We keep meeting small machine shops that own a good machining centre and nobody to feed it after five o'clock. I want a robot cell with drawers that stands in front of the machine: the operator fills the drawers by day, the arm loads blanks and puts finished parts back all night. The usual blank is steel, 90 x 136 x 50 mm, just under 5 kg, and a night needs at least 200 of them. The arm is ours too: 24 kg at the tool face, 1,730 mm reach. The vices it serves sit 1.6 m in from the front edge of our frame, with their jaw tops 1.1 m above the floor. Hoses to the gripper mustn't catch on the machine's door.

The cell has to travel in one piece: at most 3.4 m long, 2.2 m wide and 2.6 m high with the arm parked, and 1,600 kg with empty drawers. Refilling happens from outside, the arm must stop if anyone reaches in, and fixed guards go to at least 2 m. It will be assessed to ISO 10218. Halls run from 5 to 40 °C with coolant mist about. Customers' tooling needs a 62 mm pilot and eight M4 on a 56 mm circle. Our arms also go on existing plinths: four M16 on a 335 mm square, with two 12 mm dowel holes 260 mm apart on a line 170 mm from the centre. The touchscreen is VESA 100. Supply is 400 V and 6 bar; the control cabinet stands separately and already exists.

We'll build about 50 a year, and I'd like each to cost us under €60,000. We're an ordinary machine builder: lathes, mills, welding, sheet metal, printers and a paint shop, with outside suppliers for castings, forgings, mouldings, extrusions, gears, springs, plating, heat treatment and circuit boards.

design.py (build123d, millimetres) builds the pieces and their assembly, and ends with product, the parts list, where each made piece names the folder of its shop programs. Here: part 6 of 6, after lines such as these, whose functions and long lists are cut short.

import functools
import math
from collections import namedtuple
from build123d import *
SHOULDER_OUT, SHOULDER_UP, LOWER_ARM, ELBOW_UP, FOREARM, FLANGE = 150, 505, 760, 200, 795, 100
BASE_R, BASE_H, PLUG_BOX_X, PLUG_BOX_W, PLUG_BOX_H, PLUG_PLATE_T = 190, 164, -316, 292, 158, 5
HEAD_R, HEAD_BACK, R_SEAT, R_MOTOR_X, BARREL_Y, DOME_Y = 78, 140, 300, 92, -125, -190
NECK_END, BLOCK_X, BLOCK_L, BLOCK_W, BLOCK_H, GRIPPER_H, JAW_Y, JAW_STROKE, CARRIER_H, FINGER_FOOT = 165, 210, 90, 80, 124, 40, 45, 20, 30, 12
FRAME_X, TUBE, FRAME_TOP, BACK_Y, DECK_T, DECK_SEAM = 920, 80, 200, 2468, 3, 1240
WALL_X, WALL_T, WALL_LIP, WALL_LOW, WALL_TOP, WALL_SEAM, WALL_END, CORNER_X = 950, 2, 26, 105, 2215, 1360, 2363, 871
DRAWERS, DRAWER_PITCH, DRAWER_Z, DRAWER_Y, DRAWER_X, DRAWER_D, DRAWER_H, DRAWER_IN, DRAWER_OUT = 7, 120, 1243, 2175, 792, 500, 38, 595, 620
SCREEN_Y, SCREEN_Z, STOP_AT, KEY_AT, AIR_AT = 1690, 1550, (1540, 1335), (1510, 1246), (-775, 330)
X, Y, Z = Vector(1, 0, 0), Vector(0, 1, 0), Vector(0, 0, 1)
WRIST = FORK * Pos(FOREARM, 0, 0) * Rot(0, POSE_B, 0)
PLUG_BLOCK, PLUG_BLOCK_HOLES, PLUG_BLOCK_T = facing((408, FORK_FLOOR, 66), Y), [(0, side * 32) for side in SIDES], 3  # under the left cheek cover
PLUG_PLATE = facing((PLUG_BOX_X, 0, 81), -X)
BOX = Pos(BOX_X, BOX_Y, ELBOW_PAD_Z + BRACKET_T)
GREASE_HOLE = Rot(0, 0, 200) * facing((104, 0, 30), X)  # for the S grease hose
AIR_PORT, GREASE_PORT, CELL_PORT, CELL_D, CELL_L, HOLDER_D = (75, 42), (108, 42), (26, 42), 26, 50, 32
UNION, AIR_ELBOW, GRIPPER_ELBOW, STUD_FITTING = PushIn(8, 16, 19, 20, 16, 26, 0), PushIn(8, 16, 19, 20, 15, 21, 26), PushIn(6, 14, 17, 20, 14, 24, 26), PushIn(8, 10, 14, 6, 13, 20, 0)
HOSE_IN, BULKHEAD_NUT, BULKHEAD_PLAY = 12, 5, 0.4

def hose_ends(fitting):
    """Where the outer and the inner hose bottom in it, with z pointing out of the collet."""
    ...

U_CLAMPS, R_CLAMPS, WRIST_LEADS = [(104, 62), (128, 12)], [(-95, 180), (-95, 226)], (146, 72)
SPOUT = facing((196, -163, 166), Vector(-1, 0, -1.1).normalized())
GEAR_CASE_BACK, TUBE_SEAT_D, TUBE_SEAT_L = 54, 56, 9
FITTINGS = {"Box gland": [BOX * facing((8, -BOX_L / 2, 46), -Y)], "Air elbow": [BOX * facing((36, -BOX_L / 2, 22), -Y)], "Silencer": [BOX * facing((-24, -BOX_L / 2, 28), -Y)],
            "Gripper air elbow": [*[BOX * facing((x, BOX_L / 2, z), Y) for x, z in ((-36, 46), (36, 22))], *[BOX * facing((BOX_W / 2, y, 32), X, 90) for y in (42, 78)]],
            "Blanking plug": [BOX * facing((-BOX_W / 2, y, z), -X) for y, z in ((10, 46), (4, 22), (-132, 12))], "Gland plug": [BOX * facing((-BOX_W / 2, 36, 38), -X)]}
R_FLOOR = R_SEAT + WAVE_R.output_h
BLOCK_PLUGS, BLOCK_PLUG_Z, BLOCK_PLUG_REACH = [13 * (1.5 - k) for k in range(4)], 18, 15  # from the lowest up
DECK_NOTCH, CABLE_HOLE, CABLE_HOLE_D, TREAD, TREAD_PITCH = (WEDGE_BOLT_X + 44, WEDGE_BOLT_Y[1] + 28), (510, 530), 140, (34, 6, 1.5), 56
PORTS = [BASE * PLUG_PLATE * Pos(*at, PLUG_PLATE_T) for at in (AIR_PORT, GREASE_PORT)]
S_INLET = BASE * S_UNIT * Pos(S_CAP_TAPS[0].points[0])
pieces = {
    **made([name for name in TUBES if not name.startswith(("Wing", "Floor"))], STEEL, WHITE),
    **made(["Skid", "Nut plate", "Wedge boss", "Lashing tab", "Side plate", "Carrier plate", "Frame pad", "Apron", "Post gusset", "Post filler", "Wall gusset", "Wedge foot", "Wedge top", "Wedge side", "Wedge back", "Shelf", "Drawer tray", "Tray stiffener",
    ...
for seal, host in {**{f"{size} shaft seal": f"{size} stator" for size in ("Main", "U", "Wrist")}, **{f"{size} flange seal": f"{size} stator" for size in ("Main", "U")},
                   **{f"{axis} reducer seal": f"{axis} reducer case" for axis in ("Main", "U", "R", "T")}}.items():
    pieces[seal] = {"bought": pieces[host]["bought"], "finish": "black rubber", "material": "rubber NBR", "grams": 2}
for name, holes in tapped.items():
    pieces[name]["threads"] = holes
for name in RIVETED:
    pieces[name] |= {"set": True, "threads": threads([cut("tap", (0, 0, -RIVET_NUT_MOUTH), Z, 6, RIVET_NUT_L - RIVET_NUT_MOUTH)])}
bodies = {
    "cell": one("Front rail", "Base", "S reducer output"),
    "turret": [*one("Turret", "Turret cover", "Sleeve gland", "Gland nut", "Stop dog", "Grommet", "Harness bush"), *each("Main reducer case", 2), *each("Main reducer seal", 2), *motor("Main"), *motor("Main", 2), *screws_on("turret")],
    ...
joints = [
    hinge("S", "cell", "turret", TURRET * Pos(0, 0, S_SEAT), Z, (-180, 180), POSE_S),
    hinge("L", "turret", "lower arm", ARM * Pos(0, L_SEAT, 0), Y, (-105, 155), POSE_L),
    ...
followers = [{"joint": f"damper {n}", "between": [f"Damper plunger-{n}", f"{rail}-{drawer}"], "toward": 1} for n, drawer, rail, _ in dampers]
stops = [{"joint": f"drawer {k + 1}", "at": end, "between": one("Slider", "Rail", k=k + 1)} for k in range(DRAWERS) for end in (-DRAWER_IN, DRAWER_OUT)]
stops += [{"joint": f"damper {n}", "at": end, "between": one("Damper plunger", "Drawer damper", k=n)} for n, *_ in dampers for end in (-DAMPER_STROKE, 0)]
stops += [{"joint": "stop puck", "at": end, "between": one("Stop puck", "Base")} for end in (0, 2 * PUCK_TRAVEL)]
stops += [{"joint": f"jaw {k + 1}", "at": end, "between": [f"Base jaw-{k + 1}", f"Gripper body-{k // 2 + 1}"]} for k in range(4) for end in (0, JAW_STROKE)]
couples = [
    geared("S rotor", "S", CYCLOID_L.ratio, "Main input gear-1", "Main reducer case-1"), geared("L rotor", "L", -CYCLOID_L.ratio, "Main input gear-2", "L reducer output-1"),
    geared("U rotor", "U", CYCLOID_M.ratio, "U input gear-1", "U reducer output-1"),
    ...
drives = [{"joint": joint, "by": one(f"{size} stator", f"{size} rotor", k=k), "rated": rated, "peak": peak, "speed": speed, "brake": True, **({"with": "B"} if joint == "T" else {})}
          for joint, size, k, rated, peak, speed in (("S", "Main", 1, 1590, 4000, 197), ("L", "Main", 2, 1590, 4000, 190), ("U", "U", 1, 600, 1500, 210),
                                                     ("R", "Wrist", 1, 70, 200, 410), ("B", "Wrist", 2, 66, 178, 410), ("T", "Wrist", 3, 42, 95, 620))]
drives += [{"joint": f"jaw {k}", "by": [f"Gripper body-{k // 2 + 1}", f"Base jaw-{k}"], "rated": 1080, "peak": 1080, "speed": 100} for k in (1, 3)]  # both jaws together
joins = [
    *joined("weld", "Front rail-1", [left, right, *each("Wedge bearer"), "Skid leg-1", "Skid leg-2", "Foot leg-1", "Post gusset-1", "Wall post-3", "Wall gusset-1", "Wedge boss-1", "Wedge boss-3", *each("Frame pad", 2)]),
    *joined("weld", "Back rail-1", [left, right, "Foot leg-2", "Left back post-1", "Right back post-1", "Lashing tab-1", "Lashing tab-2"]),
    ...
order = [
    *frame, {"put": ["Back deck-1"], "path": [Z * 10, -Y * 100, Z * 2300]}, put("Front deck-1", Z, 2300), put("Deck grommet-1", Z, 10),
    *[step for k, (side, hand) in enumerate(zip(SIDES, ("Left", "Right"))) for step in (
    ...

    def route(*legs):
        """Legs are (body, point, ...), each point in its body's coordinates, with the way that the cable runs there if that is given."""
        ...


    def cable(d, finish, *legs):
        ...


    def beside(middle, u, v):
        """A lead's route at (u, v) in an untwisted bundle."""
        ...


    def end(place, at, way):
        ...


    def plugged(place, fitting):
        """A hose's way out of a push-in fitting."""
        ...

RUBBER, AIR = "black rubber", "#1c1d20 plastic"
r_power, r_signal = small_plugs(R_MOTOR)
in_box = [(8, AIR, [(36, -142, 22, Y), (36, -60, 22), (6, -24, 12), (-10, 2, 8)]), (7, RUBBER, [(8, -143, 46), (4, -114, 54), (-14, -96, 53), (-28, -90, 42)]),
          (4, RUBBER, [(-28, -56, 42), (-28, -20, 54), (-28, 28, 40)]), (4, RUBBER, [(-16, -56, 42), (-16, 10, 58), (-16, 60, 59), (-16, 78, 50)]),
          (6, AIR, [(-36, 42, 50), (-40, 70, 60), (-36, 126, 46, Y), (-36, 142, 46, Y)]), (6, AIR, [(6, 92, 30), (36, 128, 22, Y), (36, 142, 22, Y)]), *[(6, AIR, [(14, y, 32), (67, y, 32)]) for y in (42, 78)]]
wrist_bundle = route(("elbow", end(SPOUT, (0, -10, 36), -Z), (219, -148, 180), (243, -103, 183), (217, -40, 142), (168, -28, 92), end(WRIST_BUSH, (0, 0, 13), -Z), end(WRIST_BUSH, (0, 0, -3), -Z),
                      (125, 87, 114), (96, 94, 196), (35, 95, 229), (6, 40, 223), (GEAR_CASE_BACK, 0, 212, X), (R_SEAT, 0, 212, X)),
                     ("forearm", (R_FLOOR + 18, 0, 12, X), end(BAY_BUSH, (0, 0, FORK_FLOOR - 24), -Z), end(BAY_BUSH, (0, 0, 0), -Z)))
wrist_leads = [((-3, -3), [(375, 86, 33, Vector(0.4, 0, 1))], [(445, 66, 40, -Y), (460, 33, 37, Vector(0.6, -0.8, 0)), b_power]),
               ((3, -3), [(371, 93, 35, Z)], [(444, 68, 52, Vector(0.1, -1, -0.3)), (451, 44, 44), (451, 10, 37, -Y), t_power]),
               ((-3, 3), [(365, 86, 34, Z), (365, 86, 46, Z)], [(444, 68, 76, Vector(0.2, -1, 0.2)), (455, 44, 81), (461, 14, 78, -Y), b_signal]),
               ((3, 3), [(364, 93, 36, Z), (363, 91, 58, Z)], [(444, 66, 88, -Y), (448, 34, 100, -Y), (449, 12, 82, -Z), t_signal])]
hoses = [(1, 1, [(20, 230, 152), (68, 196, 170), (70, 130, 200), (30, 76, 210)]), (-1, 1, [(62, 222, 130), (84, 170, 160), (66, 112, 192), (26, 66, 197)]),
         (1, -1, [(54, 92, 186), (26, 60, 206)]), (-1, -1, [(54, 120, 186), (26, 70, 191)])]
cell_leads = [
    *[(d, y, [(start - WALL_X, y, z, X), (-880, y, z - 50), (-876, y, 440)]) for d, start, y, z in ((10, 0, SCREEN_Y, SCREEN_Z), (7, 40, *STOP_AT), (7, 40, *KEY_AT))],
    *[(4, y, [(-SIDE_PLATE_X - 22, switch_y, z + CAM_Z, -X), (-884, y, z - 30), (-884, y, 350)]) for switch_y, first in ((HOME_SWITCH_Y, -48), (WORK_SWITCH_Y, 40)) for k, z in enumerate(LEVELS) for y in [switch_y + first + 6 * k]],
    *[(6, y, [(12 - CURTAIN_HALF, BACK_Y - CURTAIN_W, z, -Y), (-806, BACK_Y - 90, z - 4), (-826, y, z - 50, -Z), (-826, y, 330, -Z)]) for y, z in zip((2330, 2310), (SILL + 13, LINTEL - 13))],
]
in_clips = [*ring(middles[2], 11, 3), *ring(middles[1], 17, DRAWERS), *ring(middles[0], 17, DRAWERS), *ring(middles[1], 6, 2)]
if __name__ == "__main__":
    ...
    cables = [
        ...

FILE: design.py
        *[cable(7, RUBBER, ("elbow", end(SPOUT, (u, 14, 36), -Z), (212, -156, z), (220, -122, z + 14), (196, y - 2, z + 4), (164, y + 3.5 * side, z, -X), (144, y + 3.5 * side, z, -X), *rest))
          for y, z in R_CLAMPS[:1] for u, side, rest in ((4, 1, [r_power]), (-5, -1, [(120, -107, 169), (105, -124, 161), r_signal]))],
        *[lead for v, (at, to_block, to_motor) in zip(BLOCK_PLUGS, wrist_leads) for lead in (
            {"d": 6, "finish": RUBBER, "through": [*beside(wrist_bundle, *at), *route(("forearm", *to_block, end(PLUG_BLOCK, (-BLOCK_PLUG_REACH, v, BLOCK_PLUG_Z), X)))]},
            cable(6, RUBBER, ("forearm", end(PLUG_BLOCK, (BLOCK_PLUG_REACH, v, BLOCK_PLUG_Z), X), *to_motor)))],
        cable(8, "white plastic", ("cell", end(PORTS[1] * hose_ends(UNION)[1], (0, 0, 0), Z)), ("base", (-292, 108, 39, X), (-250, 66, 22, -Y), (-244, -6, 21, -Y), (-200, -52, 21, X), (-160, -52, 20)),
              ("base", end(GREASE_HOLE, (0, 0, 0), -Z), (-36, -13, 48)), ("cell", end(S_INLET * hose_ends(STUD_FITTING)[0], (0, 0, 30), -Z), end(S_INLET * hose_ends(STUD_FITTING)[0], (0, 0, 0), -Z))),
        cable(18, RUBBER, ("elbow", end(FITTINGS["Box gland"][0], (18, 0, 13), X), (52, -101, 148), (98, -120, 130), (122, -152, 96))),
        cable(8, AIR, ("elbow", *plugged(FITTINGS["Air elbow"][0], AIR_ELBOW), (66, -100, 122), (100, -120, 104), (114, -150, 80))),
        *[cable(d, finish, ("elbow", *[(*(BOX.position + Vector(p[:3])), *p[3:]) for p in run])) for d, finish, run in in_box],
        *[cable(6, AIR, ("elbow", *plugged(at, GRIPPER_ELBOW), *run, (4, 30 + 2 * y, 202 + 2 * z), (GEAR_CASE_BACK, y, 191 + z, X), (R_SEAT, y, 191 + z, X)), ("forearm", (R_FLOOR + 24, y, z - 9, X), (425, y, z - 28), (560, y, z - 22), (700, y, z - 8)),
                ("wrist", (10, y, z, X)), ("tool", (FLANGE, y, z, X), (NECK_END + BLOCK_L, y, z, X), (NECK_END + BLOCK_L + 30, 2 * y, side * 40), (NECK_END + BLOCK_L, 3 * y, side * 76, -X), (BLOCK_X + 33, 3 * y, side * 76, -X)))
          for at, (side, hand, run) in zip(FITTINGS["Gripper air elbow"], hoses) for y, z in [(3.5 * hand, 3.5 * side)]],
        cable(8, AIR, ("cell", (AIR_AT[0], BACK_Y + WALL_T, AIR_AT[1] - 30, -Y), (AIR_AT[0], BACK_Y - 90, 270), (AIR_AT[0], BACK_Y - 160, 120), (-640, 2140, 80), (380, 600, 80), (CABLE_HOLE[0] - 30, CABLE_HOLE[1] - 20, 200, Z), (430, 560, 410)),
              ("base", *[end(PLUG_PLATE, (*AIR_PORT, PLUG_PLATE_T + UNION.length - deep), -Z) for deep in (0, HOSE_IN)])),
        cable(7, RUBBER, ("cell", (-895, -30, 430, -Z), (-876, -8, 270), (-836, -10, 130, -Z), (-826, 24, 104, Y), (-760, 170, 100), (CABLE_HOLE[0], CABLE_HOLE[1] - 30, 40, X))),
        *[cable(d, RUBBER, ("cell", *run, (-827, y, 220, -Z), (-827, y, 120, -Z), (-770, y - 40, 56), (clip.X, clip.Y + 70, clip.Z - 6), (*clip, -Y), (clip.X + 10, clip.Y - 90, clip.Z - 14),
                            (CABLE_HOLE[0] - 140, CABLE_HOLE[1] + 8 * k, 40), (CABLE_HOLE[0], CABLE_HOLE[1] + 8 * k, 40, X))) for k, ((d, y, run), clip) in enumerate(zip(cell_leads, in_clips))],
    ]

    def pose(seconds, *angles, **more):
        return {"move": {**dict(zip("SLURBT", angles)), **{name.replace("_", " "): to for name, to in more.items()}}, "seconds": seconds}

    show = [
        pose(1.1, -8.9, 29.3, -0.5, -22.5, -30.6, 20.4, drawer_1=-DRAWER_IN, jaw_3=JAW_STROKE), pose(0.5, -9.1, 29.7, -9.4, -13.4, -39.5, 10.8), pose(0.3, jaw_3=14),
        pose(1, -4, -45, -48, 0, 0, 0), pose(1.3, S=176), pose(0.8, 176, -3.5, -9, 0, -46, 0, jaw_1=JAW_STROKE), pose(0.7, T=180), pose(0.3, jaw_1=14),
    ]

    product = {
        "name": "Machine-tending robot cell with seven drawers", "yearly": 50,
        "pieces": pieces, "bodies": bodies, "joins": joins, "joints": joints, "stops": stops, "followers": followers, "couples": couples, "drives": drives, "cables": cables, "order": order, "show": show,
        "tools": [{"on": "Tool flange-1", "at": (WRIST * Pos(FLANGE, 0, 0)).position, "payload_kg": 24}],
        "carries": [{"on": ["Drawer tray-1"], "newtons": 1600}],  # 33 steel blanks of 90 x 136 x 50
        "spec": {"grams": 1370000, "size": [None, 3000, 2300], "mates": [["Tool flange-1", "PCD 56"], ["Touchscreen-1", "VESA 100"]]},
    }
